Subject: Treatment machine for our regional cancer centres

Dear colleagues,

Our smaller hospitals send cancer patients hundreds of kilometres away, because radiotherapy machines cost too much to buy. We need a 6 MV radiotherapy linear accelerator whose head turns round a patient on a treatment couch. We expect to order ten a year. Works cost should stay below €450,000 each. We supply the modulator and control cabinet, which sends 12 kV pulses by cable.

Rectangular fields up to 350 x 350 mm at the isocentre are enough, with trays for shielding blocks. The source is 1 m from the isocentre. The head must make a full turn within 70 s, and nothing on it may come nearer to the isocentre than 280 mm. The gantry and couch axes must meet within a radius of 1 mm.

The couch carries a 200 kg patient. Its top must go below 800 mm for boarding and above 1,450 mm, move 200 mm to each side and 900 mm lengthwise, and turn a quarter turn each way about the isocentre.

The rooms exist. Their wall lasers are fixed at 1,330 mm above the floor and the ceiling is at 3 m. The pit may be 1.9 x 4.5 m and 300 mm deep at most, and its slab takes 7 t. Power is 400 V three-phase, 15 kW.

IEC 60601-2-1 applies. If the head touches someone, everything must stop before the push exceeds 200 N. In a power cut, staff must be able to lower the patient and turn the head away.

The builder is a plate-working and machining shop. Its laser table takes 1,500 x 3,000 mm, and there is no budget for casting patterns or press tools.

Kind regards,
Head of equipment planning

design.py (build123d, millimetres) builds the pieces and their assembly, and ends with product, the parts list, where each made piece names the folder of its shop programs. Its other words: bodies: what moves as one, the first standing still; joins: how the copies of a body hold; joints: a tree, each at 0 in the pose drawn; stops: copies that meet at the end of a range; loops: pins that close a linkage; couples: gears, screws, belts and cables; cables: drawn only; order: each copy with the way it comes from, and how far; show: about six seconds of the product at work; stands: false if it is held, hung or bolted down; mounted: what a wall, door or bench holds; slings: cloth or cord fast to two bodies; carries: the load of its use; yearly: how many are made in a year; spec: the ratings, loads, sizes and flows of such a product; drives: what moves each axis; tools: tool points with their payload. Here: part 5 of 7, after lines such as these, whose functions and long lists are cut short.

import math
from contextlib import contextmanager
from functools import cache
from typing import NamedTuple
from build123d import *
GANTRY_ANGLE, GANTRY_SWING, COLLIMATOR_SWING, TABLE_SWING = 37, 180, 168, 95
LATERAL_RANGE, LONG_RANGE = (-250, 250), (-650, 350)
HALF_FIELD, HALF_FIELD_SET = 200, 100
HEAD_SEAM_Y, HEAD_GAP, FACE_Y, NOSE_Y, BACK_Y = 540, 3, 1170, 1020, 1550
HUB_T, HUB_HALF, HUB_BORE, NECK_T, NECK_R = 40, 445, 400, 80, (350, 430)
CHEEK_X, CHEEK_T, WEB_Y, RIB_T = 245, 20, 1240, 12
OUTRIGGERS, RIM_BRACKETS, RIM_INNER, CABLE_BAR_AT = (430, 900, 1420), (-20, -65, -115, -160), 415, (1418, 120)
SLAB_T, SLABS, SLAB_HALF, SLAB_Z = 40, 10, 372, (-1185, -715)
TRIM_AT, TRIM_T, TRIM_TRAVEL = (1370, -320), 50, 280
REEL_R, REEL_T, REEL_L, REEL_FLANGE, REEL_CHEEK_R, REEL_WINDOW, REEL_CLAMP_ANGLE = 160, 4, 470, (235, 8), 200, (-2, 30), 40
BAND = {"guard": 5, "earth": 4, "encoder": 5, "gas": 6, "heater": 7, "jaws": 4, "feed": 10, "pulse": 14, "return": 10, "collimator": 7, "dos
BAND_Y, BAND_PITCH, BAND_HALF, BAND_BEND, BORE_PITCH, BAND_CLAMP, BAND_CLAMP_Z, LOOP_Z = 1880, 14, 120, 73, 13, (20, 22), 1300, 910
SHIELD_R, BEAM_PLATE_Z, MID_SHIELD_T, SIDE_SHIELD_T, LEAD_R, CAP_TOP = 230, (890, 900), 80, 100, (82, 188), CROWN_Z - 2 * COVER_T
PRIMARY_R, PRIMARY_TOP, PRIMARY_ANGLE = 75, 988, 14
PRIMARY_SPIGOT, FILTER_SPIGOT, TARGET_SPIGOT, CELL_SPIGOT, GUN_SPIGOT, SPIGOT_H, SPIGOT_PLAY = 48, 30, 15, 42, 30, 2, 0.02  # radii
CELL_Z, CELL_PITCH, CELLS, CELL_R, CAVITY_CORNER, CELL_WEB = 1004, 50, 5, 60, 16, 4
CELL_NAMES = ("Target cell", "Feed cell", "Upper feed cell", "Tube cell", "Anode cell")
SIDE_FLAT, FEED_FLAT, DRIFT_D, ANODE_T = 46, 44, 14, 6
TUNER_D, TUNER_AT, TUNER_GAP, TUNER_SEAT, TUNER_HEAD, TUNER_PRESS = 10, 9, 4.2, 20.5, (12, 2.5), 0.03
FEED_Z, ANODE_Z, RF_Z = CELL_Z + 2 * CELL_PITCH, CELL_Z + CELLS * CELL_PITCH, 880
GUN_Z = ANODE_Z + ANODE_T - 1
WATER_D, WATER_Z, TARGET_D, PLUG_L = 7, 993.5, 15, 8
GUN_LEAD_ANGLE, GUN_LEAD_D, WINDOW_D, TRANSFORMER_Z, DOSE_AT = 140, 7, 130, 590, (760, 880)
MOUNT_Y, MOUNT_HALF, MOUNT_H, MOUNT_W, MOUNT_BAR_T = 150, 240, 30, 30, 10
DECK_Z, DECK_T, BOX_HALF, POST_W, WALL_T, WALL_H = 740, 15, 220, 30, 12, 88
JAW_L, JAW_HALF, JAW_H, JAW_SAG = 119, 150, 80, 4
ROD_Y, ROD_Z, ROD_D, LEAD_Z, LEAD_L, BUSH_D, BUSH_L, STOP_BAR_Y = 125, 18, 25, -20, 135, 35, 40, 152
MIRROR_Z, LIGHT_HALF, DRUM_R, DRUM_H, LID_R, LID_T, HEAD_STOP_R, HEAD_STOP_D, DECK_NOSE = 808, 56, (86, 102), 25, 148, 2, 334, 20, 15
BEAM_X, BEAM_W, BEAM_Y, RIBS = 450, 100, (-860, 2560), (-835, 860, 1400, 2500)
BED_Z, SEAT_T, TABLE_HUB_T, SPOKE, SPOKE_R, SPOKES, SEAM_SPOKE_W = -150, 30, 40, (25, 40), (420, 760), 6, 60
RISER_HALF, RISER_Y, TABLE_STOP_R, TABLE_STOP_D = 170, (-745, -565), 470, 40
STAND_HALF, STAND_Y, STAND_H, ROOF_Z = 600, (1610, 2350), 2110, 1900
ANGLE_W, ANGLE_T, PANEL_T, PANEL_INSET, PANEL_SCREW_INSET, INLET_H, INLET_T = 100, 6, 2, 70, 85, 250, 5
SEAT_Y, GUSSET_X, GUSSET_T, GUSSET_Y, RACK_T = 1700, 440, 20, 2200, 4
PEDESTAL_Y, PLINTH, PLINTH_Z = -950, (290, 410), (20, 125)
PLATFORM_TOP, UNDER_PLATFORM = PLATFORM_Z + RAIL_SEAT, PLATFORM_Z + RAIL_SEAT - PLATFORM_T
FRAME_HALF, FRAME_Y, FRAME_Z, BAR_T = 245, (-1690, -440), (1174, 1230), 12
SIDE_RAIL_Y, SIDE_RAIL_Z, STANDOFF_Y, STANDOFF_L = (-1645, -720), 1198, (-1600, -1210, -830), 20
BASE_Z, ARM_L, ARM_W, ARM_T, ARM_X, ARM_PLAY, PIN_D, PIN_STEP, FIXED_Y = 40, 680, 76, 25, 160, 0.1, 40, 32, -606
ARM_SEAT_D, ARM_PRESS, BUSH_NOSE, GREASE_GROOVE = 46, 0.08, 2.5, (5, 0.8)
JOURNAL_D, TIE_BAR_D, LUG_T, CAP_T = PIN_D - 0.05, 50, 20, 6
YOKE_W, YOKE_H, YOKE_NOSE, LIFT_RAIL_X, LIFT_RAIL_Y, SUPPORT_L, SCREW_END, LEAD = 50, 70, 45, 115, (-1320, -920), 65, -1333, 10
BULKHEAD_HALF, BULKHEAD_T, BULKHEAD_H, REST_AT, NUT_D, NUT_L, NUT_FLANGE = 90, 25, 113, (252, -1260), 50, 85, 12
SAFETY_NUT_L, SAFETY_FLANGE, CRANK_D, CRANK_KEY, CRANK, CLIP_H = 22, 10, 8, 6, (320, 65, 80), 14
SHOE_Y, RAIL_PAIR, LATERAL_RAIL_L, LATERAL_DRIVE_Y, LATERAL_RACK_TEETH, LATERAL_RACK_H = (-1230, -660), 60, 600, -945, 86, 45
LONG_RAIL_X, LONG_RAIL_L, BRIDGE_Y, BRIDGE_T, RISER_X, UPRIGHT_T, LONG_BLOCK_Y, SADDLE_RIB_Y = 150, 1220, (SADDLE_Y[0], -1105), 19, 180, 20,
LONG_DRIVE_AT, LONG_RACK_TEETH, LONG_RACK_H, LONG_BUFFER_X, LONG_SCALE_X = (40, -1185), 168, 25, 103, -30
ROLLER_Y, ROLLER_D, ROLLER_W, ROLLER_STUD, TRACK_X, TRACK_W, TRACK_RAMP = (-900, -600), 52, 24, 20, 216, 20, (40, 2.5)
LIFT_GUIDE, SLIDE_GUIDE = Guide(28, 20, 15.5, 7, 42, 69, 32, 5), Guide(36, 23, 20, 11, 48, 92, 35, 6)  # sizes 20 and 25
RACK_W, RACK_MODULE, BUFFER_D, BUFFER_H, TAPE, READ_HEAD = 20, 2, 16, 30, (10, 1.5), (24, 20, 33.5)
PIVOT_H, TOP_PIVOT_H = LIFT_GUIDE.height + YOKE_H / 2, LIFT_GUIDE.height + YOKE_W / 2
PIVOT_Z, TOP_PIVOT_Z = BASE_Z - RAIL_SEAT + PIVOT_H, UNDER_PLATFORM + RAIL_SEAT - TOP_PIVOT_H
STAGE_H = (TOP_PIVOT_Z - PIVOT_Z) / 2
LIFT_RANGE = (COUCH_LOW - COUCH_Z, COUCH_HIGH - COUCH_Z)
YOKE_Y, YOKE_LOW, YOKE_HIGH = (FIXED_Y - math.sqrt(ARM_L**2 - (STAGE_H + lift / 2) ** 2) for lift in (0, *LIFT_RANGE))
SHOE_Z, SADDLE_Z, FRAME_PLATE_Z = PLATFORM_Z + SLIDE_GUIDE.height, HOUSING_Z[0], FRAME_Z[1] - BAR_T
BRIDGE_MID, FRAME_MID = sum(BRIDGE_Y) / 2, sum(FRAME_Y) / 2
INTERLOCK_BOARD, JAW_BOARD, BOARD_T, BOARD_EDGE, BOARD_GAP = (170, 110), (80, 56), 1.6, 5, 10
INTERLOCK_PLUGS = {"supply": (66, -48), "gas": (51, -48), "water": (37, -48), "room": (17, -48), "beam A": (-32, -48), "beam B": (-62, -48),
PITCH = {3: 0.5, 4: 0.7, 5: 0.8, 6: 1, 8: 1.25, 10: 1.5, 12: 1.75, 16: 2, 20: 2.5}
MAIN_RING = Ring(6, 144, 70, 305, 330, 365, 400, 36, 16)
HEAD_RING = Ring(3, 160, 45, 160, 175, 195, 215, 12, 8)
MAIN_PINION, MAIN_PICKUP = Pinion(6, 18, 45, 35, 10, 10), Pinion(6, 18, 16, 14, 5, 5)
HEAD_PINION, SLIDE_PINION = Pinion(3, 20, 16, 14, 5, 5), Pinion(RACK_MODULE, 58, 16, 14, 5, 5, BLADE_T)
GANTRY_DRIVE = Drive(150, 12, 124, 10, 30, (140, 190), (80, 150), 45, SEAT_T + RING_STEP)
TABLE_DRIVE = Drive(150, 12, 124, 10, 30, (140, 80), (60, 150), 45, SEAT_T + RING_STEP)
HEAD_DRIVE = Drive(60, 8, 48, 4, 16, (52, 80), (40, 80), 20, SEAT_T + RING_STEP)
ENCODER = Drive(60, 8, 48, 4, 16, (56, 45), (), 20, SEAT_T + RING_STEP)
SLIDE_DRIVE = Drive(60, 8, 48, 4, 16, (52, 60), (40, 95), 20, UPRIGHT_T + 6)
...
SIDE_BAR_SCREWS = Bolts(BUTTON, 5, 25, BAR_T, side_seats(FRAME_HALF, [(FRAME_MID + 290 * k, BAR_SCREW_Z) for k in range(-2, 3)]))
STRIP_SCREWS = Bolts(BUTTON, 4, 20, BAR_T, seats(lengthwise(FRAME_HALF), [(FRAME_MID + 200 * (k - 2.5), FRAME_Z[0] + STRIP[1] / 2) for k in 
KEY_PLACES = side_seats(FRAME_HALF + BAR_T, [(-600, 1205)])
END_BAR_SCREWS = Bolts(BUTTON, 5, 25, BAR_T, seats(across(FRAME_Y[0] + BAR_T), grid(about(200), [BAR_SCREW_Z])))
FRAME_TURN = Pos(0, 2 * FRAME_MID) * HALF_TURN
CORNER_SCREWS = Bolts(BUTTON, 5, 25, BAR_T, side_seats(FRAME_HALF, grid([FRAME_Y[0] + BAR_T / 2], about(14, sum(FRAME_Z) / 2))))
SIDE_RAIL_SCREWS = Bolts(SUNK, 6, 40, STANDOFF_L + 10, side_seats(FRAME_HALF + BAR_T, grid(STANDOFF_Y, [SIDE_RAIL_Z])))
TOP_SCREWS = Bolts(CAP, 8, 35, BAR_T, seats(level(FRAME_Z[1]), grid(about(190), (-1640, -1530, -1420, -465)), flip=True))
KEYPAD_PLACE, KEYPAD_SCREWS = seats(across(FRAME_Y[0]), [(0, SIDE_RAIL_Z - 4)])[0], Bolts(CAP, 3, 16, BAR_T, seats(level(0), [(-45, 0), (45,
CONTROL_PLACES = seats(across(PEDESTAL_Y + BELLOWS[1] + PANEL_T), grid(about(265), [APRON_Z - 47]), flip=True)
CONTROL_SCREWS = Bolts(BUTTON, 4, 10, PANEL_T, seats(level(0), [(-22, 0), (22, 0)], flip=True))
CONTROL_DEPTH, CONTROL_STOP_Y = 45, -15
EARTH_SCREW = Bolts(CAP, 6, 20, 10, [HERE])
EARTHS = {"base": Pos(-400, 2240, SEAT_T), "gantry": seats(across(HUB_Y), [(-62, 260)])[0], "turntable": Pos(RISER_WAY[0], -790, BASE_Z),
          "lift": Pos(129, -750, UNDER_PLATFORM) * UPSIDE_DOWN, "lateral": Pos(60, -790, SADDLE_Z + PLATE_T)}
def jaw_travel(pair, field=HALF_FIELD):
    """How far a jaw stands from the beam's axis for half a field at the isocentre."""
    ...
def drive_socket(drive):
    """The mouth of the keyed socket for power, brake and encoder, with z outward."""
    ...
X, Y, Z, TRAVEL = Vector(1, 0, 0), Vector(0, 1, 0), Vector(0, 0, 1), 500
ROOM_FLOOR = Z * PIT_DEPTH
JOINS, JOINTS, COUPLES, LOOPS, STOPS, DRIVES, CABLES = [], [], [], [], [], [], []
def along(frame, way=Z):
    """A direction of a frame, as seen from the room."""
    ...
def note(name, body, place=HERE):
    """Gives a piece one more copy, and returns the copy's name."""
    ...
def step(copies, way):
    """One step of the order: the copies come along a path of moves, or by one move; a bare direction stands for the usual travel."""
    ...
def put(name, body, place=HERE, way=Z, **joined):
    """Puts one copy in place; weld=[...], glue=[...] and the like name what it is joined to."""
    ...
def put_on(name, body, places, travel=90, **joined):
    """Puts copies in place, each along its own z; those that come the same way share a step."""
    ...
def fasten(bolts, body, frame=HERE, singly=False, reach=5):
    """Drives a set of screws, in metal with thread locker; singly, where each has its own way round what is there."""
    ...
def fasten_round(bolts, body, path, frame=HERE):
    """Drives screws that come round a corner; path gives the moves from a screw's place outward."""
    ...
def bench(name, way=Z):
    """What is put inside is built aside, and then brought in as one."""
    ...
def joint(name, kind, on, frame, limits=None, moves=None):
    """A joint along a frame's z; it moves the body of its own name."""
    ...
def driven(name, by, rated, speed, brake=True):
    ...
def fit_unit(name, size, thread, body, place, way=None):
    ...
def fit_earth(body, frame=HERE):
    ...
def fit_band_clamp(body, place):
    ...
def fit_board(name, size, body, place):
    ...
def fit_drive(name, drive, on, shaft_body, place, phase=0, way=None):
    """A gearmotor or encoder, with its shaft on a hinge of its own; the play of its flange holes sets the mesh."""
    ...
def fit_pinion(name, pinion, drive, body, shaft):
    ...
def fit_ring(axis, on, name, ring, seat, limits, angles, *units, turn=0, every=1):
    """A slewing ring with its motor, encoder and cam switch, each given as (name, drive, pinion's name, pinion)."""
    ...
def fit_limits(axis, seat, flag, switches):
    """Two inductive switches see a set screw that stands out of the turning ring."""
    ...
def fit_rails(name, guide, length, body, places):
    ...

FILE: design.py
def build_base():
    beams = [put("Base beam", "base", Pos(BEAM_X, 0))]
    ribs = [put("Base rib", "base", Pos(0, y), weld=beams) for y in RIBS]
    beams.append(put("Base beam", "base", Pos(-BEAM_X, 0), -X, weld=ribs))
    bed = put("Bed plate", "base", weld=beams)
    for beam, x in zip(beams, (BEAM_X, -BEAM_X)):
        pad = put("Stand pad", "base", Pos(x - BEAM_X, 0), weld=[put("Stand sleeper", "base", Pos(x, 0), weld=[beam])])
        put_on("Pusher block", "base", [place for place in PUSHERS if place.position.X * x > 0], weld=[pad])
    for place in BASE_LUGS:
        put("Base lug", "base", place, along(place, X), weld=[beams[place.position.X < 0]])
    edges = [put("Edge bar", "base", Pos(x, 0), weld=ribs) for x in (0, -2 * EDGE_X)]
    for y in END_Y:
        put("Cross bar", "base", Pos(0, y - END_Y[0]), weld=edges)
    reach = TABLE_SWING + 2 * math.degrees(math.asin(TABLE_STOP_D / 2 / TABLE_STOP_R))
    posts = [put("Table stop", "base", Pos(*polar(TABLE_STOP_R, angle), BED_Z), weld=[bed]) for angle in about(reach, -90)]
    fasten(LEVEL_SCREW.at(*BASE_LUGS), "base")
    motor = fit_ring("turntable", "base", "Main ring", MAIN_RING, TABLE_SEAT, about(TABLE_SWING), TABLE_ANGLES,
                     ("Table motor", TABLE_DRIVE, "Main pinion", MAIN_PINION), ("Encoder", ENCODER, "Pickup pinion", MAIN_PICKUP), every=2)
    driven("turntable", motor, 1500, 5)  # 1.27 N m x 375 x 8 at 40%
    fit_limits("turntable", TABLE_SEAT, TABLE_FLAG, TABLE_SWITCHES)
    with bench("turntable hub"):
        hub = put("Table hub", "turntable")
        put_on("Table spoke", "turntable", SPOKE_PLACES + PROP_PLACES, weld=[hub])
        for name, place in zip(("Seam spoke", "Short seam spoke"), SEAM_PLACES):
            put(name, "turntable", place, weld=[hub])
        pin = put_on("Table stop", "turntable", [Pos(0, -TABLE_STOP_R, BED_Z + MAIN_RING.height) * UPSIDE_DOWN], weld=[hub])[0]
    STOPS.extend({"joint": "turntable", "at": end, "between": [pin, post]} for end, post in zip(about(TABLE_SWING), posts))
    fasten(outer_bolts(MAIN_RING, TABLE_HUB_T, 2), "turntable", TABLE_SEAT)
    for name in ("Disc half right", "Disc half left", "Centre dish"):
        put(name, "turntable")
    fasten(DISC_SCREWS, "turntable")
    fasten(DISH_SCREWS, "turntable")
    plates = [put(f"Floor plate {name}", "base") for name in ("middle", "front", "rear")]
    fasten(FLOOR_SCREWS, "base")
    for k in range(4):
        put("Rim seal strip", "base", Rot(0, 0, 90 * k), glue=[plates[k // 2]])
    put("Pedestal riser", "turntable")


def build_stand():
    with bench("stand frame"):
        foot = put("Stand foot", "base")
        wall = put("Stand wall", "base", weld=[foot])
        for x in (0, -2 * BEAM_X):
            put("Stand gusset", "base", Pos(x, 0), weld=[foot, wall])
        put_on("Corner post", "base", POST_PLACES, weld=[foot])
    fasten(JACK_SCREWS, "base")
    fasten(PUSH_SCREW.at(*PUSHERS), "base", singly=True)
    fasten(FOOT_BOLTS, "base")
    fit_earth("base")
    fit_band_clamp("base", GUSSET_CLAMP)
    for name, size, place in (("Gas bottle", GAS_BOTTLE, GAS_PLACE), ("Water tank", TANK, TANK_PLACE), ("Water pump", PUMP, PUMP_PLACE), ("Heat exchanger", EXCHANGER, EXCHANGER_PLACE), ("Backup supply", BACKUP, BACKUP_PLACE)):
        fit_unit(name, size, 8, "base", place, Y)
    put("Flow switch", "base", EXCHANGER_PLACE * Pos(*RETURN_PORT, EXCHANGER[2]), [Z * 20, Y * 500])
    put_on("Water valve", "base", [EXCHANGER_PLACE * VALVE_SEAT], TRAVEL)
    put_on("Temperature sensor", "base", [TANK_PLACE * Pos(*SENSOR_PORT, TANK[2])], TRAVEL)
    motor = fit_ring("gantry", "base", "Main ring", MAIN_RING, STAND_SEAT, about(GANTRY_SWING, -GANTRY_ANGLE), STAND_ANGLES,
                     ("Gantry motor", GANTRY_DRIVE, "Main pinion", MAIN_PINION), ("Encoder", ENCODER, "Pickup pinion", MAIN_PICKUP),
                     ("Cam switch", ENCODER, "Pickup pinion", MAIN_PICKUP), turn=GANTRY_ANGLE)
    driven("gantry", motor, 4000, 6)  # the reducer's 500 N m x 8
    with bench("electrics", Y):
        put("Electrics panel", "base")
        for name, size, key in PANEL_PARTS:
            for place in PANEL_PLACES[key]:
                fit_unit(name, size, 4, "base", place)
        fit_board("Interlock board", INTERLOCK_BOARD, "base", PANEL_PLACES["board"][0])
    fasten(RACK_SCREWS, "base")
    for place in (HERE, Pos(0, 2 * STAND_Y[0] - PANEL_T) * HALF_TURN):
        put("Front panel", "base", place, -Y)
    fasten(FRONT_SCREWS, "base")
    fasten(SILL_SCREWS, "base")
    for side, x, handle in zip(("right", "left"), (0, -2 * STAND_HALF - PANEL_T), LATCH_PLACES):
        with bench(f"{side} door", along(handle)):
            put("Side door", "base", Pos(x, 0))
            put_on("Door handle", "base", [handle])
            fasten(LATCH_SCREWS, "base", handle)
    fasten(SIDE_SCREWS, "base")
    put("Inlet panel", "base", way=Y)
    fasten(INLET_SCREWS, "base")
    with bench("rear door", Y):
        put("Crank tube", "base", way=-Y, weld=[put("Rear door", "base")])
    fasten(DOOR_SCREWS, "base")
    put("Roof", "base")
    fasten(ROOF_SCREWS, "base")
    for name, x in zip(("Mains inlet", "Control socket", "Pulse socket", "Room socket", "Beam socket", "Beam socket", "Water coupling", "Water coupling"), INLETS.values()):
        put_on(name, "base", seats(across(STAND_Y[1] + INLET_T), [(x, INLET_Z)], flip=True))


BEAM_UP, ACROSS = along(GANTRY), along(GANTRY, X)


def fit_grommets(carrier, covers):
    locks = [GANTRY * lock for cover in covers for lock in LOCKS[cover]]
    step([note("Lock block", "gantry", lock) for lock in locks], -along(locks[0]))
    fasten(LOCK_BLOCK_SCREWS.at(*locks), "gantry")
    return {cover: [put("Stud grommet", "gantry", GANTRY * stud, -along(GANTRY * stud), snap=[carrier]) for stud in STUDS[cover]] for cover in covers}


def build_gantry_frame():
    with bench("gantry frame", -Y):
        hub = put("Gantry hub", "gantry", GANTRY)
        put("Gantry neck", "gantry", GANTRY, Y, weld=[hub])
        cheeks = [put("Gantry cheek", "gantry", GANTRY * Pos(x, 0), -Y, weld=[hub]) for x in (0, -CHEEK_X - CHEEK_OUT)]
        put("Cable bar", "gantry", GANTRY * Pos(0, *CABLE_BAR_AT), -Y, weld=cheeks)
        *_, head = [put(name, "gantry", GANTRY, -Y, weld=cheeks) for name in ("Screen web", "Microwave shelf", "Head plate")]
        for angle in RIM_BRACKETS:
            put("Rim bracket", "gantry", GANTRY * Rot(0, 0, angle), -BEAM_UP, weld=[head])
        reach = COLLIMATOR_SWING + math.degrees(math.asin((DECK_NOSE + HEAD_STOP_D / 2) / HEAD_STOP_R))
        posts = put_on("Head stop", "gantry", [GANTRY * HEAD_SEAT * Pos(*polar(HEAD_STOP_R, angle)) for angle in about(reach, 90)], weld=[head])
        STOPS.extend({"joint": "collimator", "at": end, "between": ["Collimator deck-1", post]} for end, post in zip(about(COLLIMATOR_SWING), posts))
        for k, (cheek, turn) in enumerate(zip(cheeks, (HERE, HALF_TURN))):
            put_on("Outrigger", "gantry", [GANTRY * Pos(0, y) * turn for y in OUTRIGGERS], weld=[cheek])
            put_on("Cover post", "gantry", SIDE_COVER_SCREWS.at(GANTRY).seats[3 * k : 3 * k + 3], weld=[cheek])
        fit_earth("gantry", GANTRY)
        put("Screen", "gantry", GANTRY, -Y)
        fasten(SCREEN_SCREWS, "gantry", GANTRY)
        with bench("back cover", Y):
            grommets = fit_grommets(put("Back cover", "gantry", GANTRY), ("Throat", "Tail"))
        fasten(BACK_SCREWS, "gantry", GANTRY)
        reel = GANTRY * REEL_PLACE
        with bench("cable reel", Y):
            drum = put("Cable reel", "gantry", reel, Y, weld=[put("Reel flange", "gantry", reel)])
            for y in about(BAND_HALF + REEL_T + 2, BAND_Y - BACK_Y):
                put("Reel cheek", "gantry", reel * Pos(0, 0, y), Y, weld=[drum])
            fit_band_clamp("gantry", reel * REEL_CLAMP)
        fasten(REEL_SCREWS, "gantry", reel)
    fasten(HUB_BOLTS, "gantry", GANTRY)
    put_on("Tie rod", "gantry", [GANTRY * seat * Pos(0, 0, TIE_BOLTS.length - HUB_T + 1) for seat in TIE_BOLTS.seats])
    for k in range(SLABS):
        put("Counterweight slab", "gantry", GANTRY * Pos(0, -k * SLAB_T), -Y)
    for name, height in (("Tie nut", 0), ("Jam nut", 18)):
        put_on(name, "gantry", [GANTRY * seat * Pos(0, 0, TIE_BOLTS.grip + height) for seat in TIE_BOLTS.seats])
    for x in (CHEEK_OUT, CHEEK_OUT + TRIM_T):
        put_on("Trim weight", "gantry", [GANTRY * seat for seat in side_seats(x, [TRIM_AT])])
    fasten(TRIM_BOLTS, "gantry", GANTRY)
    fit_unit("Pulse transformer", TRANSFORMER, 10, "gantry", GANTRY * TRANSFORMER_PLACE)
    fit_unit("Dose unit", DOSE_UNIT, 6, "gantry", GANTRY * DOSE_PLACE)
    fit_unit("Heater supply", DOSE_UNIT, 6, "gantry", GANTRY * HEATER_PLACE)
    fit_unit("Proximity unit", PROXIMITY_UNIT, 6, "gantry", GANTRY * PROXIMITY_PLACE)
    return grommets

def build_tube():
    """The side-coupled standing-wave tube is stacked on its spigots, furnace-brazed, and closed by its gun and ion pump."""
    below = put("Target block", "gantry", GANTRY)
    put("Target", "gantry", GANTRY, BEAM_UP, braze=[below])
    put_on("Water plug", "gantry", [GANTRY * place * seats(lengthwise(PRIMARY_R - 1), [(0, WATER_Z)])[0] for place in PIPE_PLACES], braze=[below])
    stack = [below]
    for k, name in enumerate(CELL_NAMES):
        place = GANTRY * Pos(0, 0, CELL_Z + (k + 0.5) * CELL_PITCH) * Rot(0, 0, 180 * (1 - k % 2))
        below = put(name, "gantry", place, BEAM_UP, braze=[below])
        put("Drift tube", "gantry", place, BEAM_UP, braze=[below])
        side = place * lengthwise(SIDE_FLAT - SPIGOT_H).location
        with bench(f"side cavity {k + 1}", along(side)):
            cup = put("Side cavity", "gantry", side, braze=[below])
            put_on("Tuning post", "gantry", [side * Pos(0, 0, TUNER_AT) * Rot(turn, 0, 0) for turn in (90, -90)], press=[cup], braze=[cup])
        stack.append(below)
    anode = put("Anode plate", "gantry", GANTRY * Pos(0, 0, ANODE_Z), BEAM_UP, braze=[below])
    put_on("Cooling pipe", "gantry", [GANTRY * place for place in PIPE_PLACES], TRAVEL, braze=[*stack, anode])
    collar = put("Guide collar", "gantry", GANTRY * Pos(0, 0, FEED_Z), Y, braze=stack[2:4])
    guide = put("Waveguide", "gantry", GANTRY * RF_JOINTS[0], Y, braze=[collar])
    window = put("Microwave window", "gantry", GANTRY, Y, braze=[guide])
    gun = put("Electron gun", "gantry", GANTRY * Pos(0, 0, GUN_Z), BEAM_UP, weld=[anode])
    put("Ion pump", "gantry", GANTRY * PUMP_PORT, ACROSS, weld=[window])
    put("Gun boot", "gantry", GANTRY * Pos(0, 0, GUN_Z), BEAM_UP, glue=[gun])


def build_beam_line():
    motor = fit_ring("collimator", "gantry", "Head ring", HEAD_RING, GANTRY * HEAD_SEAT, about(COLLIMATOR_SWING), HEAD_ANGLES,
                     ("Head motor", HEAD_DRIVE, "Head pinion", HEAD_PINION), ("Encoder", ENCODER, "Head pinion", HEAD_PINION))
    driven("collimator", motor, 160, 6)  # the reducer's 20 N m x 8
    spacer_ring = put("Lower shield", "gantry", GANTRY, BEAM_UP)
    with bench("beam plate", BEAM_UP):
        put("Beam plate", "gantry", GANTRY)
        for name, screws, way in (("Primary collimator", PRIMARY_SCREWS, BEAM_UP), ("Flattening cone", FILTER_SCREWS, -BEAM_UP), ("Ion chamber", CHAMBER_SCREWS, -BEAM_UP)):
            put(name, "gantry", GANTRY, way)
            fasten(screws, "gantry", GANTRY)
    put_on("Dowel", "gantry", [GANTRY * Pos(*point, BEAM_PLATE_Z[1] - 1 - BEAM_DOWEL_L) for point in BEAM_DOWELS], TRAVEL, press=[spacer_ring])
    put("Middle shield", "gantry", GANTRY, BEAM_UP)
    fasten(SHIELD_BOLTS, "gantry", GANTRY)
    put("Upper shield", "gantry", GANTRY, BEAM_UP)
    with bench("sealed tube", BEAM_UP):
        build_tube()
    fasten(TARGET_SCREWS, "gantry", GANTRY, reach=TRAVEL)
    step([note(name, "gantry", GANTRY) for name in ("Shield cap", "Back plug")], BEAM_UP)
    fasten(UPPER_SHIELD_BOLTS, "gantry", GANTRY, reach=TRAVEL)
    for x, way in ((0, ACROSS), (-2 * CHEEK_OUT - SIDE_SHIELD_T, -ACROSS)):
        put("Side shield", "gantry", GANTRY * Pos(x, 0), way)
    fasten(SIDE_SHIELD_BOLTS, "gantry", GANTRY)
    for name, screws in (("Circulator", CIRCULATOR_SCREWS), ("Magnetron", MAGNETRON_SCREWS)):
        put(name, "gantry", GANTRY, BEAM_UP)
        fasten(screws, "gantry", GANTRY)
    fit_unit("Frequency control", AFC_UNIT, 4, "gantry", GANTRY * AFC_PLACE)
    with bench("guide run", BEAM_UP):
        guide = put("Magnetron guide", "gantry", GANTRY * RF_JOINTS[5])
        for place, way in zip(RF_JOINTS[4:], (-Y, Y)):
            put("Guide flange", "gantry", GANTRY * place, way, braze=[guide])
    for name in ("Directional coupler", "Flexible guide"):
        put(name, "gantry", GANTRY, BEAM_UP)
    past_guide = lambda place: [along(place) * 23, ACROSS * math.copysign(100, (place.position - GANTRY.position).dot(ACROSS)), BEAM_UP * 600]
    fasten_round(FLANGE_SCREWS.at(*RF_JOINTS[1:]), "gantry", past_guide, GANTRY)


def build_jaws(pair):
    """A cassette of two opposed jaws on common rods, each with its own lead screw."""
    frame, opening = GANTRY * CASSETTES[pair], jaw_travel(pair, HALF_FIELD_SET)
    sides = {f"{pair} jaw {k + 1}": frame * turn for k, turn in enumerate((HERE, HALF_TURN))}
    limits, nuts, pins = (-opening, jaw_travel(pair) - opening), {}, {}
    put("Jaw wall", "collimator", frame)
    step([note("Jaw rod", "collimator", frame * Pos(0, y, ROD_Z)) for y in about(ROD_Y)], along(frame, -X))
    fasten(ROD_SCREWS, "collimator", frame)
    for (body, side), seat in zip(sides.items(), JAW_STOP.seats):
        place = side * Pos(opening, 0)
        with bench(body, along(frame, -X)):
            jaw = put("Jaw", body, place)
            for x, flip in ((JAW_SAG + BUSH_L, True), (JAW_L - BUSH_L, False)):
                put_on("Jaw bush", body, [place * s for s in seats(lengthwise(x), grid(about(ROD_Y), [ROD_Z]), flip)], press=[jaw])
            nuts[body] = put_on("Jaw nut", body, [place * JAW_NUT_PLACE])[0]
            fasten(JAW_NUT_SCREWS, body, place * JAW_NUT_PLACE)
            pins[body] = fasten(JAW_STOP._replace(seats=[seat]), body, place)[0]
    put("Jaw wall", "collimator", frame * HALF_TURN, along(frame, -X))
    fasten(ROD_SCREWS, "collimator", frame * HALF_TURN)
    bar = put(f"{pair.title()} stop bar", "collimator", frame, along(frame, Y))
    fasten(STOP_BAR_SCREWS, "collimator", frame)
    for body, side in sides.items():
        joint(body, "slide", "collimator", side * lengthwise(opening + JAW_L / 2).location, limits)
        motor = fit_drive("Jaw motor", JAW_DRIVE, "collimator", f"{body} screw", side * JAW_DRIVE_PLACE)
        COUPLES.append({"follows": f"{body} screw", "drive": body, "ratio": 360 / PITCH[10], "between": [motor[1], nuts[body]]})
        STOPS.extend({"joint": body, "at": end, "between": [pins[body], bar]} for end in limits)
        driven(body, motor, 750, 5, brake=False)  # 0.033 N m x 36 on a self-locking lead of 1.5; a jaw weighs 460 N
        fit_board("Jaw board", JAW_BOARD, "collimator", side * JAW_BOARD_PLACE)


def build_collimator():
    with bench("collimator frame", -BEAM_UP):
        put("Collimator deck", "collimator", GANTRY)
        step([note("Collimator post", "collimator", GANTRY * Pos(*shift)) for shift in grid(*[(0, -2 * POST_AT)] * 2)], -BEAM_UP)
        fasten(DECK_SCREWS, "collimator", GANTRY)
        for name in ("Cable drum", "Drum lid"):
            put(name, "collimator", GANTRY, BEAM_UP)
        fasten(DRUM_SCREWS, "collimator", GANTRY)
        put("Field light", "collimator", GANTRY, BEAM_UP)
        fasten(LAMP_SCREWS, "collimator", GANTRY)
        fit_unit("Jaw distributor", DISTRIBUTOR, 4, "collimator", GANTRY * DISTRIBUTOR_PLACE)
    fasten(outer_bolts(HEAD_RING, DECK_T), "collimator", GANTRY * HEAD_SEAT, singly=True)
    for pair, frame in CASSETTES.items():
        with bench(f"{pair} jaws", -BEAM_UP):
            build_jaws(pair)
        fasten(WALL_SCREWS.at(HERE, HALF_TURN), "collimator", GANTRY * frame, singly=True)
    with bench("collimator face", -BEAM_UP):
        face = put("Collimator face", "collimator", GANTRY)
        shroud = put("Collimator shroud", "collimator", GANTRY, BEAM_UP, weld=[face])
        put("Collimator guard", "collimator", GANTRY, -BEAM_UP, glue=[face, shroud])  # elastic polyurethane adhesive, as for the mount's guard
        put("Crosshair window", "collimator", GANTRY, BEAM_UP)
        fasten(CROSSHAIR_SCREWS, "collimator", GANTRY)
        put("Limit switch", "collimator", GANTRY * TRAY_SWITCH_PLACE, BEAM_UP)
    fasten(FACE_SCREWS, "collimator", GANTRY)
    mount = []
    for name, screws in (("Accessory rail", MOUNT_SCREWS), ("Accessory bar", MOUNT_BAR_SCREWS)):
        for side in (GANTRY, GANTRY * HALF_TURN):
            mount.append(put(name, "collimator", side, -BEAM_UP))
            fasten(screws, "collimator", side)
    put_on("Tray plunger", "collimator", PLUNGERS.at(GANTRY).seats)
    fasten(PLUNGERS._replace(length=2 * MOUNT_BAR_T), "collimator", GANTRY * HALF_TURN)  # its tip stops the tray
    fasten(KEY_PIN, "collimator", GANTRY * HALF_TURN)
    put("Mount guard", "collimator", GANTRY, -BEAM_UP, glue=mount)


def build_covers(grommets):
    with bench("cover rim", BEAM_UP):
        grommets |= fit_grommets(put("Cover rim", "gantry", GANTRY), ("Dome", "Hood"))
    fasten(RIM_SCREWS, "gantry", GANTRY)
    ways = {"Throat": [Y * -130, BEAM_UP * -500, Y * -1500], "Tail": -Y, "Chin": -BEAM_UP, "Hood": BEAM_UP, "Dome": BEAM_UP}
    for name, way in ways.items():
        with bench(f"{name.lower()} cover", way):
            cover = put(name, "gantry", GANTRY)
            if name in ("Chin", "Dome"):
                put(f"{name} mat", "gantry", GANTRY, -way, glue=[cover])  # elastic polyurethane adhesive
            if name == "Chin":
                put_on("Chin pad", "gantry", CHIN_SCREWS.at(GANTRY).seats, glue=[cover])
            else:
                places = [GANTRY * stud for stud in STUDS[name]]
                put_on("Cover block", "gantry", places, glue=[cover])
                JOINS.extend([stud, grommet, "snap"] for stud, grommet in zip(put_on("Ball stud", "gantry", places), grommets[name]))
            if name == "Throat":
                arch = put("Throat arch", "gantry", GANTRY, -Y, glue=[put("Throat strap", "gantry", GANTRY * STRAP_PLACE, Y, glue=[cover])])
                put_on("Cover block", "gantry", ARCH_SCREWS.at(GANTRY).seats, glue=[arch])
                put("Head gasket", "gantry", GANTRY, -Y, glue=[arch])
            if name == "Tail":
                put("Waist gasket", "gantry", GANTRY, BEAM_UP, glue=[cover])
        if name in ("Throat", "Chin"):
            fasten(CHIN_SCREWS if name == "Chin" else ARCH_SCREWS, "gantry", GANTRY)
        if name in LOCKS:
            fasten(LOCK_SCREW.at(*LOCKS[name]), "gantry", GANTRY)
    put("Side cover right", "gantry", GANTRY, ACROSS)
    put("Side cover left", "gantry", GANTRY, -ACROSS)
    fasten(SIDE_COVER_SCREWS, "gantry", GANTRY)


def pivot_frame(point):
    return seats(Plane.YZ, [point])[0]


def fit_arms(body, x, start, end, sides=(1, -1)):
    """Bushed scissor arms from one pivot (y, z) to another, on the right (1) and on the left."""
    middle, slope = (Vector(start) + Vector(end)) / 2, math.degrees(math.atan2(end[1] - start[1], end[0] - start[0]))
    for side in sides:
        place = side_seats(x + ARM_PLAY + BUSH_NOSE, [(middle.X, middle.Y)])[side < 0] * Rot(0, 0, side * slope)
        with bench(f"{body}, {'right' if side > 0 else 'left'}", along(place)):
            arm = put("Scissor arm", body, place)
            put_on("Arm bush", body, [place * Pos(k * ARM_L / 2, 0) for k in (-1, 0, 1)], press=[arm])


def fork_places(x, point):
    """The four lugs on both sides of a pair of arms."""
    return [Pos(middle, *point) for lug in (x - LUG_T / 2, x + PIN_STEP + LUG_T / 2) for middle in about(lug)]


def fit_fork_pins(body, x, point):
    for side, place in zip(("right", "left"), side_seats(x + PIN_STEP + LUG_T, [point])):
        with bench(f"{body} pin, {side}", along(place)):
            put("Pivot pin", body, place)
            put_on("Pin keeper", body, [place])
            fasten(PIVOT_SCREW, body, place)
        fasten(KEEPER_SCREWS, body, place)


def fit_caps(body, points, arms=2):
    places = side_seats(ARM_X + arms * PIN_STEP, points)
    put_on("Pivot cap", body, places)
    fasten(PIVOT_SCREW.at(*places), body)


def build_lift():
    """A double scissor: the ball screw draws the lower yoke toward the fixed pivots."""
    fixed, moving = ([(y, PIVOT_Z + k * STAGE_H) for k in range(3)] for y in (FIXED_Y, YOKE_Y))
    crossing, outer_x = [((FIXED_Y + YOKE_Y) / 2, PIVOT_Z + k * STAGE_H) for k in (0.5, 1.5)], ARM_X + PIN_STEP
    with bench("pedestal"):
        base = put("Pedestal plate", "turntable")
        for place in fork_places(ARM_X, fixed[0]):
            put("Pivot lug", "turntable", place, weld=[base])
        bulkhead = put("Thrust bulkhead", "turntable", weld=[base])
        put_on("Thrust rib", "turntable", [Pos(x, 0) for x in about(BULKHEAD_HALF - RIB_T / 2)], weld=[base, bulkhead])
        rests = put_on("Rest post", "turntable", [Pos(x, REST_AT[1]) for x in about(REST_AT[0])], weld=[base])
        fit_earth("turntable")
        fit_rails("Lift rail", LIFT_GUIDE, LIFT_RAIL_L, "turntable", BASE_RAILS)
        with bench("drive yoke", -Y):
            place = Pos(0, *moving[0])
            drive_yoke = put("Drive yoke", "yoke", place)
            step([note("Guide block", "yoke", place * seat) for seat in yoke_blocks(PIVOT_H)], -Z)
            fasten(yoke_bolts(PIVOT_H), "yoke", place)
            nut = note("Ball nut", "yoke", place)
            step([nut, note("Safety nut", "yoke", place)], -Y)
            fasten(NUT_SCREWS, "yoke", place)
        screw = note("Ball screw", "lift screw", SUPPORT_PLACE)
        step([note("Screw support", "turntable", SUPPORT_PLACE), screw], Y)
        fasten(SUPPORT_SCREWS, "turntable", SUPPORT_PLACE)
    fasten(RISER_BOLTS, "turntable")
    motor = fit_drive("Lift motor", LIFT_DRIVE, "turntable", "lift screw", SUPPORT_PLACE * Pos(0, 0, -SUPPORT_L), way=[Y * 60, Z * 300])
    with bench("lower inner frame"):
        fit_arms("lower inner arms", ARM_X, fixed[0], moving[1], [1])
        step([note("Tie bar", "lower inner arms", Pos(0, *point)) for point in (crossing[0], moving[1])], -X)
        fit_arms("lower inner arms", ARM_X, fixed[0], moving[1], [-1])
    fit_fork_pins("turntable", ARM_X, fixed[0])
    fit_arms("lower outer arms", outer_x, moving[0], fixed[1], [1])
    top_yoke = Pos(0, *moving[2]) * UPSIDE_DOWN
    with bench("upper inner frame", -X * 900):
        fit_arms("upper inner arms", ARM_X, fixed[1], moving[2], [1])
        step([note("Tie bar", "upper inner arms", Pos(0, *point)) for point in (crossing[1], fixed[1])], -X)
        put("Top yoke", "top yoke", top_yoke, -X)
        fit_arms("upper inner arms", ARM_X, fixed[1], moving[2], [-1])
        fit_caps("top yoke", moving[2:], 1)
    fit_arms("lower outer arms", outer_x, moving[0], fixed[1], [-1])
    fit_arms("upper outer arms", outer_x, moving[1], fixed[2])
    for body, points in (("yoke", moving[:1]), ("lower inner arms", (crossing[0], moving[1])), ("upper inner arms", (crossing[1], fixed[1]))):
        fit_caps(body, points)
    with bench("platform"):
        platform = put("Lift platform", "lift")
        for place in fork_places(outer_x, fixed[2]):
            put("Platform lug", "lift", place * UPSIDE_DOWN, -Z, weld=[platform])
        put("Cable grommet", "lift", Pos(*PLATFORM_WAY, UNDER_PLATFORM), -Z, snap=[platform])
        fit_earth("lift")
        put("Lateral rack", "lift", LATERAL_RACK_PLACE)
        fasten(rack_bolts(LATERAL_RACK_TEETH, RACK_GRIP), "lift", LATERAL_RACK_PLACE)
        put("Lateral scale", "lift", LATERAL_SCALE_PLACE, glue=[platform])
        fit_rails("Lift rail", LIFT_GUIDE, LIFT_RAIL_L, "lift", HEAD_RAILS)
        step([note("Guide block", "top yoke", top_yoke * seat) for seat in yoke_blocks(TOP_PIVOT_H)], -Y)
    fit_fork_pins("lift", outer_x, fixed[2])
    fasten_round(yoke_bolts(TOP_PIVOT_H), "top yoke", lambda _: [Z * -62, Y * -500], top_yoke)
    joint("lift", "slide", "turntable", Pos(0, *fixed[2]), LIFT_RANGE)
    for name, on, point in (("yoke", "turntable", moving[0]), ("top yoke", "lift", moving[2])):
        joint(name, "slide", on, Pos(0, *point) * Rot(-90, 0, 0), (YOKE_LOW - YOKE_Y, YOKE_HIGH - YOKE_Y))
    for name, on, point in (("lower inner arms", "turntable", fixed[0]), ("lower outer arms", "yoke", moving[0]), ("upper outer arms", "lower inner arms", moving[1]), ("upper inner arms", "lower outer arms", fixed[1])):
        joint(name, "hinge", on, pivot_frame(point))
    for *pair, point in (("lower inner arms", "lower outer arms", crossing[0]), ("upper inner arms", "upper outer arms", crossing[1]), ("upper outer arms", "lift", fixed[2]), ("upper inner arms", "top yoke", moving[2])):
        LOOPS.append({"between": pair, "at": ROOM_FLOOR + (0, *point), "axis": X})
    COUPLES.append({"follows": "lift screw", "drive": "yoke", "ratio": 360 / LEAD, "between": [screw, nut], "unit": True})
    STOPS.extend({"joint": "lift", "at": end, "between": pair} for end, pair in zip(LIFT_RANGE, ([platform, rests[0]], [drive_yoke, bulkhead])))
    driven("lift", motor, 5500, 29)  # 2.39 N m x 50 on a lead of 10 at 76%, with the scissor at its lowest; the speed is the mean of a stroke
    bellows = put("Bellows", "turntable", PEDESTAL, Z * 1000, glue=[put("Lower bellows frame", "turntable", PEDESTAL, Z * 1000)])
    put("Upper bellows frame", "lift", PEDESTAL, glue=[bellows])
    with bench("near plinth", [X * 40 - Y * 70, X * 900]):
        button = PEDESTAL * STOP_BUTTON_PLACE
        put("Plinth half", "turntable", PEDESTAL)
        put_on("Stop button", "turntable", [button])
        put_on("Button nut", "turntable", [button * Pos(0, 0, -PANEL_T) * UPSIDE_DOWN])
        put("Contact block", "turntable", button, Y)
    put("Far plinth half", "turntable", PEDESTAL * HALF_TURN, [(Y - X) * 40, X * -900])
    for screws in (PLINTH_SCREWS, CUFF_SCREWS):
        fasten(screws.at(HERE, HALF_TURN), "turntable", PEDESTAL)
    clips = put_on("Crank clip", "turntable", CLIP_PLACES)
    fasten(CLIP_SCREWS, "turntable", PEDESTAL * HALF_TURN, reach=3 * CLIP_H)
    put_on("Hand crank", "turntable", [CRANK_PLACE], snap=clips)


def fit_rollers():
    for k, place in enumerate(side_seats(RISER_X + UPRIGHT_T, ROLLER_AT), 1):
        step([note("Roller stud", "lateral", place), note("Support roller", f"support roller {k}", place)], along(place) * 90)
        put_on("Roller nut", "lateral", [place * Pos(0, 0, -UPRIGHT_T) * UPSIDE_DOWN], 30)
        joint(f"support roller {k}", "hinge", "lateral", place * Pos(0, 0, ROLLER_W / 2))


def fit_housing():
    """The housing closes the saddle after the rollers have been set against their tracks and locked."""
    with bench("right housing side", X):
        put("Housing side right", "lateral")
        put_on("Saddle handle", "lateral", [GRIP_PLACE])
        fasten(GRIP_SCREWS, "lateral", GRIP_PLACE, singly=True)
    put("Housing side left", "lateral", way=-X)
    put("Housing end", "lateral", way=-Y)
    with bench("saddle housing", Y * 700):
        put("Saddle housing", "lateral")
        put_on("Safety edge", "lateral", [SAFETY_EDGE_PLACE])
        fasten(SAFETY_EDGE_SCREWS, "lateral", SAFETY_EDGE_PLACE)
    for screws in (HOUSING_SCREWS, POST_SCREWS, HOUSING_END_SCREWS, LID_SCREWS):
        fasten(screws, "lateral")

def build_slides():
    fit_rails("Lateral rail", SLIDE_GUIDE, LATERAL_RAIL_L, "lift", LATERAL_RAILS)
    for end, shoe in zip(("rear", "front"), SHOES):
        with bench(f"{end} shoe", -X):
            put("Saddle shoe", "lateral", shoe)
            step([note("Slide block", "lateral", shoe * seat) for seat in SHOE_BLOCKS], -Z)
            fasten(SHOE_SCREWS, "lateral", shoe)
            if end == "rear":
                shoe_stops = put_on("Buffer", "lateral", [shoe * seat for seat in WING_BUFFERS])
            else:
                fit_unit("Read head", READ_HEAD, 3, "lateral", LATERAL_HEAD)
    fixed_stops = put_on("Buffer", "lift", PLATFORM_BUFFERS)
    put_on("Apron spacer", "lift", APRON_SPACERS.seats)
    half_tooth = 180 / SLIDE_PINION.teeth
    degrees_per_mm = 360 / (math.pi * RACK_MODULE * SLIDE_PINION.teeth)
    with bench("apron"):
        put("Apron", "lift")
        put_on("Couch control", "lift", CONTROL_PLACES)
        fasten(CONTROL_SCREWS.at(*CONTROL_PLACES), "lift")
        put_on("Stop button", "lift", [place * Pos(0, CONTROL_STOP_Y, CONTROL_DEPTH) for place in CONTROL_PLACES])
    fasten(APRON_SCREWS, "lift")
    fasten(SKIRT_SCREWS, "lift", PEDESTAL)
    pinions, long_phase = {}, half_tooth + sum(LONG_RANGE) / 2 * degrees_per_mm
    with bench("saddle"):
        put("Saddle", "lateral")
        put("Cable duct", "lateral", DUCT_PLACE)
        fasten(DUCT_SCREWS, "lateral", DUCT_PLACE)
        fit_earth("lateral")
        for axis, carrier, place, phase in (("lateral", "Lateral bracket", LATERAL_DRIVE_PLACE, half_tooth), ("longitudinal", "Long bracket", LONG_DRIVE_PLACE, long_phase)):
            with bench(f"{axis} drive"):
                put(carrier, "lateral")
                driven(axis, fit_drive("Slide motor", SLIDE_DRIVE, "lateral", f"{axis} pinion", place, phase), 450, 60)  # 0.32 N m x 100 at a radius of 58
                pinions[axis] = fit_pinion("Slide pinion", SLIDE_PINION, SLIDE_DRIVE, f"{axis} pinion", place * Rot(0, 0, phase))
        put_on("Saddle upright", "lateral", [HERE, Pos(-2 * RISER_X - UPRIGHT_T, 0)], TRAVEL)
        put_on("Saddle rib", "lateral", [Pos(0, y - SADDLE_RIB_Y[0]) for y in SADDLE_RIB_Y], TRAVEL)
        fasten(UPRIGHT_SCREWS, "lateral")
        fit_rollers()
        put_on("Housing spacer", "lateral", HOUSING_SPACERS.seats)
    fasten(SADDLE_SCREWS.at(*SHOES), "lateral")
    with bench("bridge"):
        put("Saddle bridge", "lateral")
        step([note("Slide block", "lateral", place) for place in LONG_BLOCKS], Z)
        fasten(BRIDGE_BLOCK_SCREWS, "lateral")
        bridge_stop = put("Buffer", "lateral", BRIDGE_BUFFER)
        fit_unit("Read head", READ_HEAD, 3, "lateral", LONG_HEAD)
    fasten(BRIDGE_SCREWS, "lateral")
    with bench("top frame", -Y * 1500):
        frame = put("Frame plate", "longitudinal")
        fit_rails("Long rail", SLIDE_GUIDE, LONG_RAIL_L, "longitudinal", LONG_RAILS)
        step([note("Frame track", "longitudinal", Pos(x, 0)) for x in (0, -2 * TRACK_X)], -Z)
        fasten(TRACK_SCREWS, "longitudinal")
        put("Long scale", "longitudinal", Pos(LONG_SCALE_X, LONG_BLOCK_Y[0] - sum(LONG_RANGE) / 2, FRAME_PLATE_Z) * UPSIDE_DOWN, -Z, glue=[frame])
    put("Long rack", "longitudinal", LONG_RACK_PLACE, [X * -40, Y * -1300])
    fasten(rack_bolts(LONG_RACK_TEETH, BAR_T), "longitudinal", LONG_RACK_PLACE)
    frame_stops = put_on("Buffer", "longitudinal", FRAME_BUFFERS)
    fit_housing()
    with bench("foot end", -Y):
        put("Frame end", "longitudinal")
        put_on("Couch keypad", "longitudinal", [KEYPAD_PLACE])
        fasten(KEYPAD_SCREWS, "longitudinal", KEYPAD_PLACE)
    put("Frame end", "longitudinal", FRAME_TURN)
    fasten(END_BAR_SCREWS.at(HERE, FRAME_TURN), "longitudinal")
    for side, key, turn, shift in zip(("right", "left"), KEY_PLACES, (HERE, FRAME_TURN), (0, -2 * FRAME_HALF - BAR_T)):
        with bench(f"{side} frame side", along(key)):
            put_on("Release key", "longitudinal", [key], glue=[put("Frame side", "longitudinal", Pos(shift, 0))])
            put("Frame strip", "longitudinal", turn, -along(key))
            fasten(STRIP_SCREWS, "longitudinal", turn)
    fasten(SIDE_BAR_SCREWS, "longitudinal")
    fasten(CORNER_SCREWS.at(HERE, FRAME_TURN), "longitudinal")
    put_on("Rail standoff", "longitudinal", SIDE_RAIL_SCREWS.seats)
    put("Side rail", "longitudinal", way=X)
    put("Side rail", "longitudinal", Pos(0, 0, 2 * SIDE_RAIL_Z) * Rot(0, 180, 0), -X)
    fasten(SIDE_RAIL_SCREWS, "longitudinal")
    put("Couch top", "longitudinal", way=[Z * 30, X * 1500])
    fasten_round(TOP_SCREWS, "longitudinal", lambda place: [Z * -90, X * math.copysign(1500, place.position.X)])
    joint("lateral", "slide", "lift", pivot_frame((PEDESTAL_Y, SADDLE_Z)), LATERAL_RANGE)
    joint("longitudinal", "slide", "lateral", Pos(0, BRIDGE_MID, FRAME_PLATE_Z) * Rot(-90, 0, 0), LONG_RANGE)
    COUPLES.append({"follows": "lateral pinion", "drive": "lateral", "ratio": degrees_per_mm, "between": [pinions["lateral"], "Lateral rack-1"]})
    COUPLES.append({"follows": "longitudinal pinion", "drive": "longitudinal", "ratio": -degrees_per_mm, "between": [pinions["longitudinal"], "Long rack-1"]})
    STOPS.extend({"joint": "lateral", "at": end, "between": pair} for end, *pair in zip(LATERAL_RANGE, shoe_stops, fixed_stops))
    STOPS.extend({"joint": "longitudinal", "at": end, "between": [buffer, bridge_stop]} for end, buffer in zip(LONG_RANGE, frame_stops))


# ================================================================ cables and hoses
def fixed_at(*points):
    return [("base", Vector(point)) for point in points]


def carried(body, *points, frame=HERE):
    return [(body, (frame * Pos(point)).position) for point in points]


def in_gantry(*points):
    return carried("gantry", *points, frame=GANTRY)


def plug(body, drive, place, lead=40):
    """The last straight of a cable, into a drive's socket."""
    return carried(body, (0, 0, lead), (0, 0, 0), frame=place * drive_socket(drive))


def curve(body, centre, r, angles, frame=HERE):
    """Points on an arc about y, each with the cable's direction there."""
    steps, sense = math.ceil(abs(angles[1] - angles[0]) / 30), math.copysign(1, angles[1] - angles[0])
    spokes = [frame * Pos(centre) * Rot(0, -angles[0] - (angles[1] - angles[0]) * k / steps, 0) for k in range(steps + 1)]
    return [(body, (spoke * Pos(r, 0)).position, along(spoke) * sense) for spoke in spokes]


def lay(d, finish, corners):
    """A cable along straights and curves, with each corner rounded to five diameters where there is room."""
    through, ends = [], (0, len(corners) - 1)
    for k, (body, point, *heading) in enumerate(corners):
        if heading:
            through.append([body, ROOM_FLOOR + point, *heading])
            continue
        for side in (side for side in (-1, 1) if 0 <= k + side < len(corners)):
            span = corners[k + side][1] - point
            lead = 0 if k in ends else min(5 * d, (0.9 if k + side in ends else 0.48) * span.length)
            through.append([body, ROOM_FLOOR + point + span.normalized() * lead, span.normalized() * side])
    CABLES.append({"d": d, "finish": finish, "through": through})


POWER, SIGNAL, HIGH_VOLTAGE, WATER, GAS, EARTH = "orange rubber", "grey rubber", "red rubber", "blue rubber", "white rubber", "green yellow rubber"
MAINS, SAFETY = "black rubber", "yellow rubber"
PORT_Y, DROP_Y, BAR_Y, AISLE_Y, CLIMB_Y = 2250, 2150, 1400, 1230, 450


def from_amplifier(k):
    x, z = PANEL_UNITS["amplifiers"][k]
    return fixed_at((x, PORT_Y + 20, z - AMPLIFIER[1] / 2), (x, PORT_Y + 20, 1490), (x, DROP_Y - 20, 1490))


def from_controller(k, side=1):
    """The kth socket on the controller's top (1) or bottom (-1), and on through the panel's slot."""
    x, z = PANEL_UNITS["controller"][0]
    x += 18 * k - 63
    return fixed_at((x, PORT_Y, z + side * CONTROLLER[1] / 2), (x, PORT_Y, z + side * 118), (x, DROP_Y, z + side * 118))


def wind_up(line, finish, in_stand, beyond):
    """A line of the band: down from the gusset's clamp, round a hanging loop, over the reel, in through its window and along it to the cable bar.

    The gantry's full turn winds 1030 mm on, and lifts the loop by half of that; the lines bend and don't twist.
    """
    d, y, lane = BAND[line], BAND_Y + BAND_WAYS[line], band_lane(line)
    wall, r, top = d / 2 - GUSSET_X, REEL_R + d / 2, BAND_CLAMP_Z + 1.5 * BAND_HALF - BAND_WAYS[line]
    (x, z), bend = polar(REEL_R - BAND_BEND, REEL_WINDOW[1]), BAND_BEND + d / 2
    onto_gusset = fixed_at((wall, DROP_Y - 50, top)) + [("base", Vector(wall, y + BAND_BEND, top), -Y), ("base", Vector(wall, y, top - BAND_BEND), -Z)]
    loop = curve("base", ((wall - r) / 2, y, LOOP_Z), -(wall + r) / 2, (180, 360))
    wrap = curve("gantry", (0, y, 0), r, (180 - GANTRY_ANGLE, REEL_CLAMP_ANGLE), GANTRY) + curve("gantry", (x, y, z), bend, (REEL_WINDOW[1], -90), GANTRY)
    inside = [("gantry", (GANTRY * Pos(lane - 5 - back, y - back, z - bend)).position, way) for back, way in ((0, -ACROSS), (50, -Y))]
    lay(d, finish, in_stand + onto_gusset + loop + wrap + inside + in_gantry((lane, BAR_Y, z - bend)) + beyond)


def band_lane(line):
    return -BAND_WAYS[line] * BORE_PITCH / BAND_PITCH


def up_aisle(line, x):
    """From the cable bar up between the cheeks."""
    return in_gantry((band_lane(line), BAR_Y, 220), (x, AISLE_Y, 420))


def to_head(x, z):
    return in_gantry((x, AISLE_Y, 740), (x, CLIMB_Y, 740), (x, CLIMB_Y, z))


def to_pit(lane):
    # the runs close up only well below the crank's tube, and so pass it on both sides
    return fixed_at((lane, DROP_Y, 500), (lane, DROP_Y, -95), (lane, 800, -95))


def to_couch(lane, z):
    """Under the bed plate, up through the turntable's bearing, and along its arm into the pedestal."""
    x, y = RISER_WAY[0] + lane, RISER_WAY[1]
    return (to_pit(lane) + fixed_at((lane + 130, 640, -255), (lane + 130, 350, -255), (lane, 0, -255))
            + carried("turntable", (lane, 0, -110), (lane + 64, -215, -110), (lane + 64, -328, -30), (lane + 64, -460, -30), (x, -540, -25), (x, y, -25), (x, y, z)))


def from_earth(body, way, frame=HERE):
    """Out of one way of a link's earth terminal."""
    return carried(body, (way, 0, EARTH_SCREW.grip), (way, 0, 50), frame=frame * EARTHS[body])


def up_scissor(lane, end_y=PLATFORM_WAY[1]):
    """Round the scissor's tie bars, so that the run keeps its length at every height."""
    x, slope, clear = RISER_WAY[0] + lane, STAGE_H / (FIXED_Y - YOKE_Y), 50
    middle = (FIXED_Y + YOKE_Y) / 2 - clear
    return (carried("lower inner arms", (x, middle, PIVOT_Z + STAGE_H / 2), (x, YOKE_Y - clear, PIVOT_Z + STAGE_H))
            + carried("upper outer arms", (x, middle, TOP_PIVOT_Z - STAGE_H / 2)) + carried("lift", (x, end_y, TOP_PIVOT_Z - (FIXED_Y - clear - end_y) * slope)))


def to_saddle(k):
    """The kth of six cables, stacked on edge: through the platform, round a loop that rolls under the apron at half the saddle's travel, and up the duct."""
    (x, out), (_, back), deck = PLATFORM_WAY, SADDLE_WAY, PLATFORM_TOP + 11 + 4.2 * k
    up, duct, bend = x - 6.5 * (k - 2.5), x + 10.5 * (k - 2.5), x + LATERAL_RANGE[1] / 2 + (out - back) / 2 + 20
    return carried("lift", (up, out, UNDER_PLATFORM - 60), (up, out, deck), (bend, out, deck)) + carried("lateral", (bend, back, deck), (duct, back, deck), (duct, back, SADDLE_Z + 60))


def wire_earth():
    inlet_y, (x, y) = STAND_Y[1] + INLET_T - 14, RISER_WAY
    lay(6, EARTH, fixed_at((INLETS["mains"], inlet_y, INLET_Z - 7), (INLETS["mains"], PORT_Y + 50, INLET_Z - 7)) + from_earth("base", 18)[::-1])
    wind_up("earth", EARTH, from_earth("base", -18) + fixed_at((-415, DROP_Y + 20, 800), (-415, DROP_Y + 20, BAND_CLAMP_Z)), in_gantry((band_lane("earth"), BAR_Y, 260)) + from_earth("gantry", -18, GANTRY)[::-1])
    lay(4, EARTH, from_earth("base", 10) + fixed_at((-390, DROP_Y, 700)) + to_couch(-24, BASE_Z + 50) + from_earth("turntable", -18)[::-1])
    lay(4, EARTH, from_earth("turntable", 18) + carried("turntable", (x + 25, y, BASE_Z + 50), (x + 25, y, 145)) + up_scissor(25, EARTHS["lift"].position.Y) + from_earth("lift", 18)[::-1])
    lay(4, EARTH, from_earth("lift", -18) + to_saddle(4) + from_earth("lateral", -18)[::-1])


def terminal(key, shift, side, z, y=PORT_Y, k=0):
    """Out of the top (1) or bottom (-1) of a unit on the panel, as far as height z."""
    (x, row), size = PANEL_UNITS[key][k], next(size for _, size, name in PANEL_PARTS if name == key)
    return fixed_at((x + shift, y, row + side * size[1] / 2), (x + shift, y, z))


def from_board(name, z, y=PORT_Y):
    """Out of a plug of the interlock board, and up or down to height z."""
    x, face, row = (PANEL_PLACES["board"][0] * Pos(*INTERLOCK_PLUGS[name], BOARD_GAP + BOARD_T)).position
    return fixed_at((x, face, row), (x, y, row), (x, y, z))


def behind_panel(corners, y=DROP_Y):
    """Goes on level from the last corner, through a slot or under the panel's edge."""
    return corners + fixed_at((corners[-1][1].X, y, corners[-1][1].Z))


def from_inlet(name, y, shift=0):
    return fixed_at((INLETS[name] + shift, STAND_Y[1] + INLET_T - 14, INLET_Z), (INLETS[name] + shift, y, INLET_Z))


def wire_panel():
    pump, tank, backup = (place.position for place in (PUMP_PLACE, TANK_PLACE, BACKUP_PLACE))
    from_backup = lambda x: fixed_at(backup + (x, 40, BACKUP[2]), backup + (x, 40, BACKUP[2] + 120))
    lay(14, MAINS, from_inlet("mains", PORT_Y) + terminal("breaker", -15, -1, 900)[::-1])
    lay(12, MAINS, terminal("breaker", 22, -1, 1010) + terminal("contactors", 0, -1, 1010)[::-1])
    lay(12, MAINS, terminal("contactors", -12, -1, 1015, PORT_Y + 30) + terminal("contactors", 12, -1, 1015, PORT_Y + 30, 1)[::-1])
    lay(10, MAINS, terminal("breaker", 4, -1, 965) + terminal("branches", -45, -1, 965)[::-1])
    lay(7, MAINS, terminal("branches", -25, -1, 880) + from_backup(60)[::-1])
    lay(7, MAINS, from_backup(20) + terminal("supply", -30, -1, 900, PORT_Y + 25)[::-1])
    lay(7, MAINS, from_backup(-20) + fixed_at((-390, PORT_Y - 25, 900), (-390, PORT_Y - 25, 1250)) + terminal("contactors", -14, -1, 1270, PORT_Y - 25, 2)[::-1])
    lay(10, MAINS, terminal("contactors", -8, 1, 1440, k=2) + terminal("contactors", 8, 1, 1440, k=3)[::-1])
    lay(7, MAINS, terminal("contactors", 0, -1, 1270, k=3) + terminal("branches", -35, -1, 1270, k=1)[::-1])
    lay(7, MAINS, terminal("branches", 10, -1, 860) + fixed_at((pump.X - 60, 2050, 560), pump + Z * 440, pump + Z * 320))
    lay(10, MAINS, terminal("contactors", 0, 1, 1200, k=1)[:1] + terminal("branches", 0, -1, 1200, k=1)[:1])
    for k, (x, z) in enumerate(PANEL_UNITS["amplifiers"]):
        lay(7, MAINS, terminal("branches", 18 * k - 45, 1, 1440, k=1) + fixed_at((x, PORT_Y + 60, 1510), (x, PORT_Y + 60, z - AMPLIFIER[1] / 2)))
    lay(5, SIGNAL, terminal("supply", 30, -1, 1010, PORT_Y + 35) + from_board("supply", 1010, PORT_Y + 35)[::-1])
    lay(5, SIGNAL, terminal("supply", 40, 1, 1270, PORT_Y + 20) + terminal("controller", -88, -1, 1270, PORT_Y + 20)[::-1])
    lay(5, SIGNAL, terminal("supply", 25, 1, 1240, PORT_Y + 50) + terminal("safety", -25, -1, 1240, PORT_Y + 50)[::-1])
    lay(8, SIGNAL, terminal("supply", -30, 1, 1215, PORT_Y + 30) + terminal("contactors", 10, -1, 1215, PORT_Y + 30, 2)[::-1])
    lay(8, SIGNAL, terminal("contactors", 12, -1, 1250, PORT_Y - 22, 3) + terminal("controller", -88, -1, 1250, PORT_Y - 22)[::-1])
    edges = [about(AMPLIFIER[0] / 2, x) for x, _ in PANEL_UNITS["amplifiers"]]
    lay(5, SIGNAL, fixed_at((360, PORT_Y, 1385), (400, PORT_Y, 1385), (400, PORT_Y, 1700), (edges[-1][1], PORT_Y, 1700)))
    for finish, z, linked in ((SIGNAL, 1700, edges), (SAFETY, 1660, edges[1:])):
        for (_, start), (end, _) in zip(linked, linked[1:]):
            lay(5, finish, fixed_at((start, PORT_Y, z), (end, PORT_Y, z)))
    lay(8, SIGNAL, from_inlet("control", PORT_Y + 40, -4) + fixed_at((INLETS["control"] - 4, PORT_Y + 40, 600), (410, PORT_Y + 20, 900), (410, PORT_Y, 1350), (360, PORT_Y, 1350)))
    wind_up("pulse", HIGH_VOLTAGE, from_inlet("pulse", 2180) + fixed_at((INLETS["pulse"], 2180, 1250)), in_gantry((0, BAR_Y, TRANSFORMER_Z - TRANSFORMER[1] / 2)))
    valve, sensor = (EXCHANGER_PLACE * VALVE_SEAT).position, tank + (*SENSOR_PORT, TANK[2] + 40)
    for name, y in (("water in", valve.Y + VALVE_L), ("water out", valve.Y)):
        lay(12, WATER, from_inlet(name, y))
    lay(4, SIGNAL, terminal("controller", -60, -1, 700, PORT_Y + 22) + fixed_at(valve + (0, VALVE_L / 2, 2 * VALVE_H), valve + (0, VALVE_L / 2, VALVE_H)))
    lay(4, SIGNAL, terminal("controller", -72, -1, 940, PORT_Y + 22) + fixed_at((100, 2120, 620), sensor + Z * 70, sensor))
    lay(4, SIGNAL, from_controller(1, -1) + fixed_at((125, 2115, 680), tank + (80, 80, 500), tank + (80, 80, TANK[2])))


def wire_safety():
    flow, gas, (left, right) = EXCHANGER_PLACE.position + (*RETURN_PORT, EXCHANGER[2] + FLOW_SWITCH_L / 2), GAS_PLACE.position, (place.position for place in CONTROL_PLACES)
    for k, (side, z, y) in enumerate(((1, 1195, PORT_Y - 35), (1, 1183, PORT_Y - 35), (-1, 1240, PORT_Y - 12), (-1, 1280, PORT_Y + 14))):
        lay(5, SAFETY, terminal("contactors", -12, side, z, y, k) + terminal("safety", 10 * (k % 2) - 25, -1, z, y)[::-1])
    lay(5, SAFETY, terminal("safety", 0, 1, 1500, PORT_Y - 20)[:1] + terminal("amplifiers", -10, -1, 1500, PORT_Y - 20, 3)[:1])
    lay(4, SAFETY, terminal("safety", 25, -1, 1185, PORT_Y + 40) + from_board("stop", 1185, PORT_Y + 40)[::-1])
    lay(5, SIGNAL, from_board("status", 1200, PORT_Y + 18) + terminal("controller", 85, -1, 1260, PORT_Y + 18)[::-1])
    for name, y, shift in (("room", PORT_Y + 55, 4), ("beam A", PORT_Y + 50, 0), ("beam B", PORT_Y + 45, 0)):
        lay(5, SAFETY, from_board(name, 900, y) + fixed_at((INLETS[name] + shift, y, 400)) + from_inlet(name, y, shift)[::-1])
    lay(4, SAFETY, behind_panel(from_board("gas", 960)) + fixed_at((110, 2100, 700), gas + (0, 90, 450), gas + (0, 14, 450)))
    lay(4, SAFETY, behind_panel(from_board("water", 940)) + fixed_at(flow + X * 60, flow + X * 18))
    # the gantry's cam switch lies between the safety relay and that amplifier alone
    cam_switch = plug("base", ENCODER, STAND_SEAT * beside(MAIN_RING, MAIN_PICKUP, STAND_ANGLES[2]), 60)
    lay(5, SAFETY, behind_panel(terminal("safety", -20, 1, 1470)) + fixed_at((30, DROP_Y, 1780)) + cam_switch)
    lay(5, SAFETY, behind_panel(terminal("amplifiers", -15, -1, 1470, PORT_Y - 20)) + fixed_at((-315, DROP_Y, 1780)) + cam_switch)
    # the stop loop: safety relay, room socket, edge relay, guard relay, plinth button, both couch controls, and back in the same cables
    lay(6, SAFETY, terminal("safety", -29, -1, 1200, PORT_Y + 62)[:1] + from_inlet("room", PORT_Y + 62, -4)[::-1])
    lay(5, SAFETY, terminal("edge", 0, 1, 1435, PORT_Y + 30) + terminal("safety", -25, 1, 1435, PORT_Y + 30)[::-1])
    lay(4, SAFETY, behind_panel(terminal("edge", 0, -1, 1228)) + to_platform(10) + to_saddle(5) + carried("lateral", (0, 0, -200), (0, 0, 0), frame=SAFETY_EDGE_PLACE))
    near, z = PEDESTAL_Y - PLINTH[1] + 18, STOP_BUTTON_PLACE.position.Z - 10
    lay(5, SAFETY, behind_panel(terminal("safety", 0, -1, 1212)) + to_couch(-10, z + 10) + carried("turntable", (278, RISER_WAY[1], z), (278, near, z), (15, near, z)))
    to_button = lambda k, shift: carried("lift", (0, CONTROL_STOP_Y + shift, CONTROL_DEPTH - 20), frame=CONTROL_PLACES[k])
    lay(5, SAFETY, behind_panel(terminal("safety", 12, -1, 1212)) + to_control(-14, -5, right + Z * 2) + to_button(1, 2))
    lay(4, SAFETY, to_button(1, 7) + carried("lift", right - Z * 2, right + (0, -22, -2), left + (0, -22, -2), left - Z * 2) + to_button(0, 7))


def to_platform(lane, end_y=PLATFORM_WAY[1]):
    return to_couch(lane, 145) + up_scissor(lane, end_y)
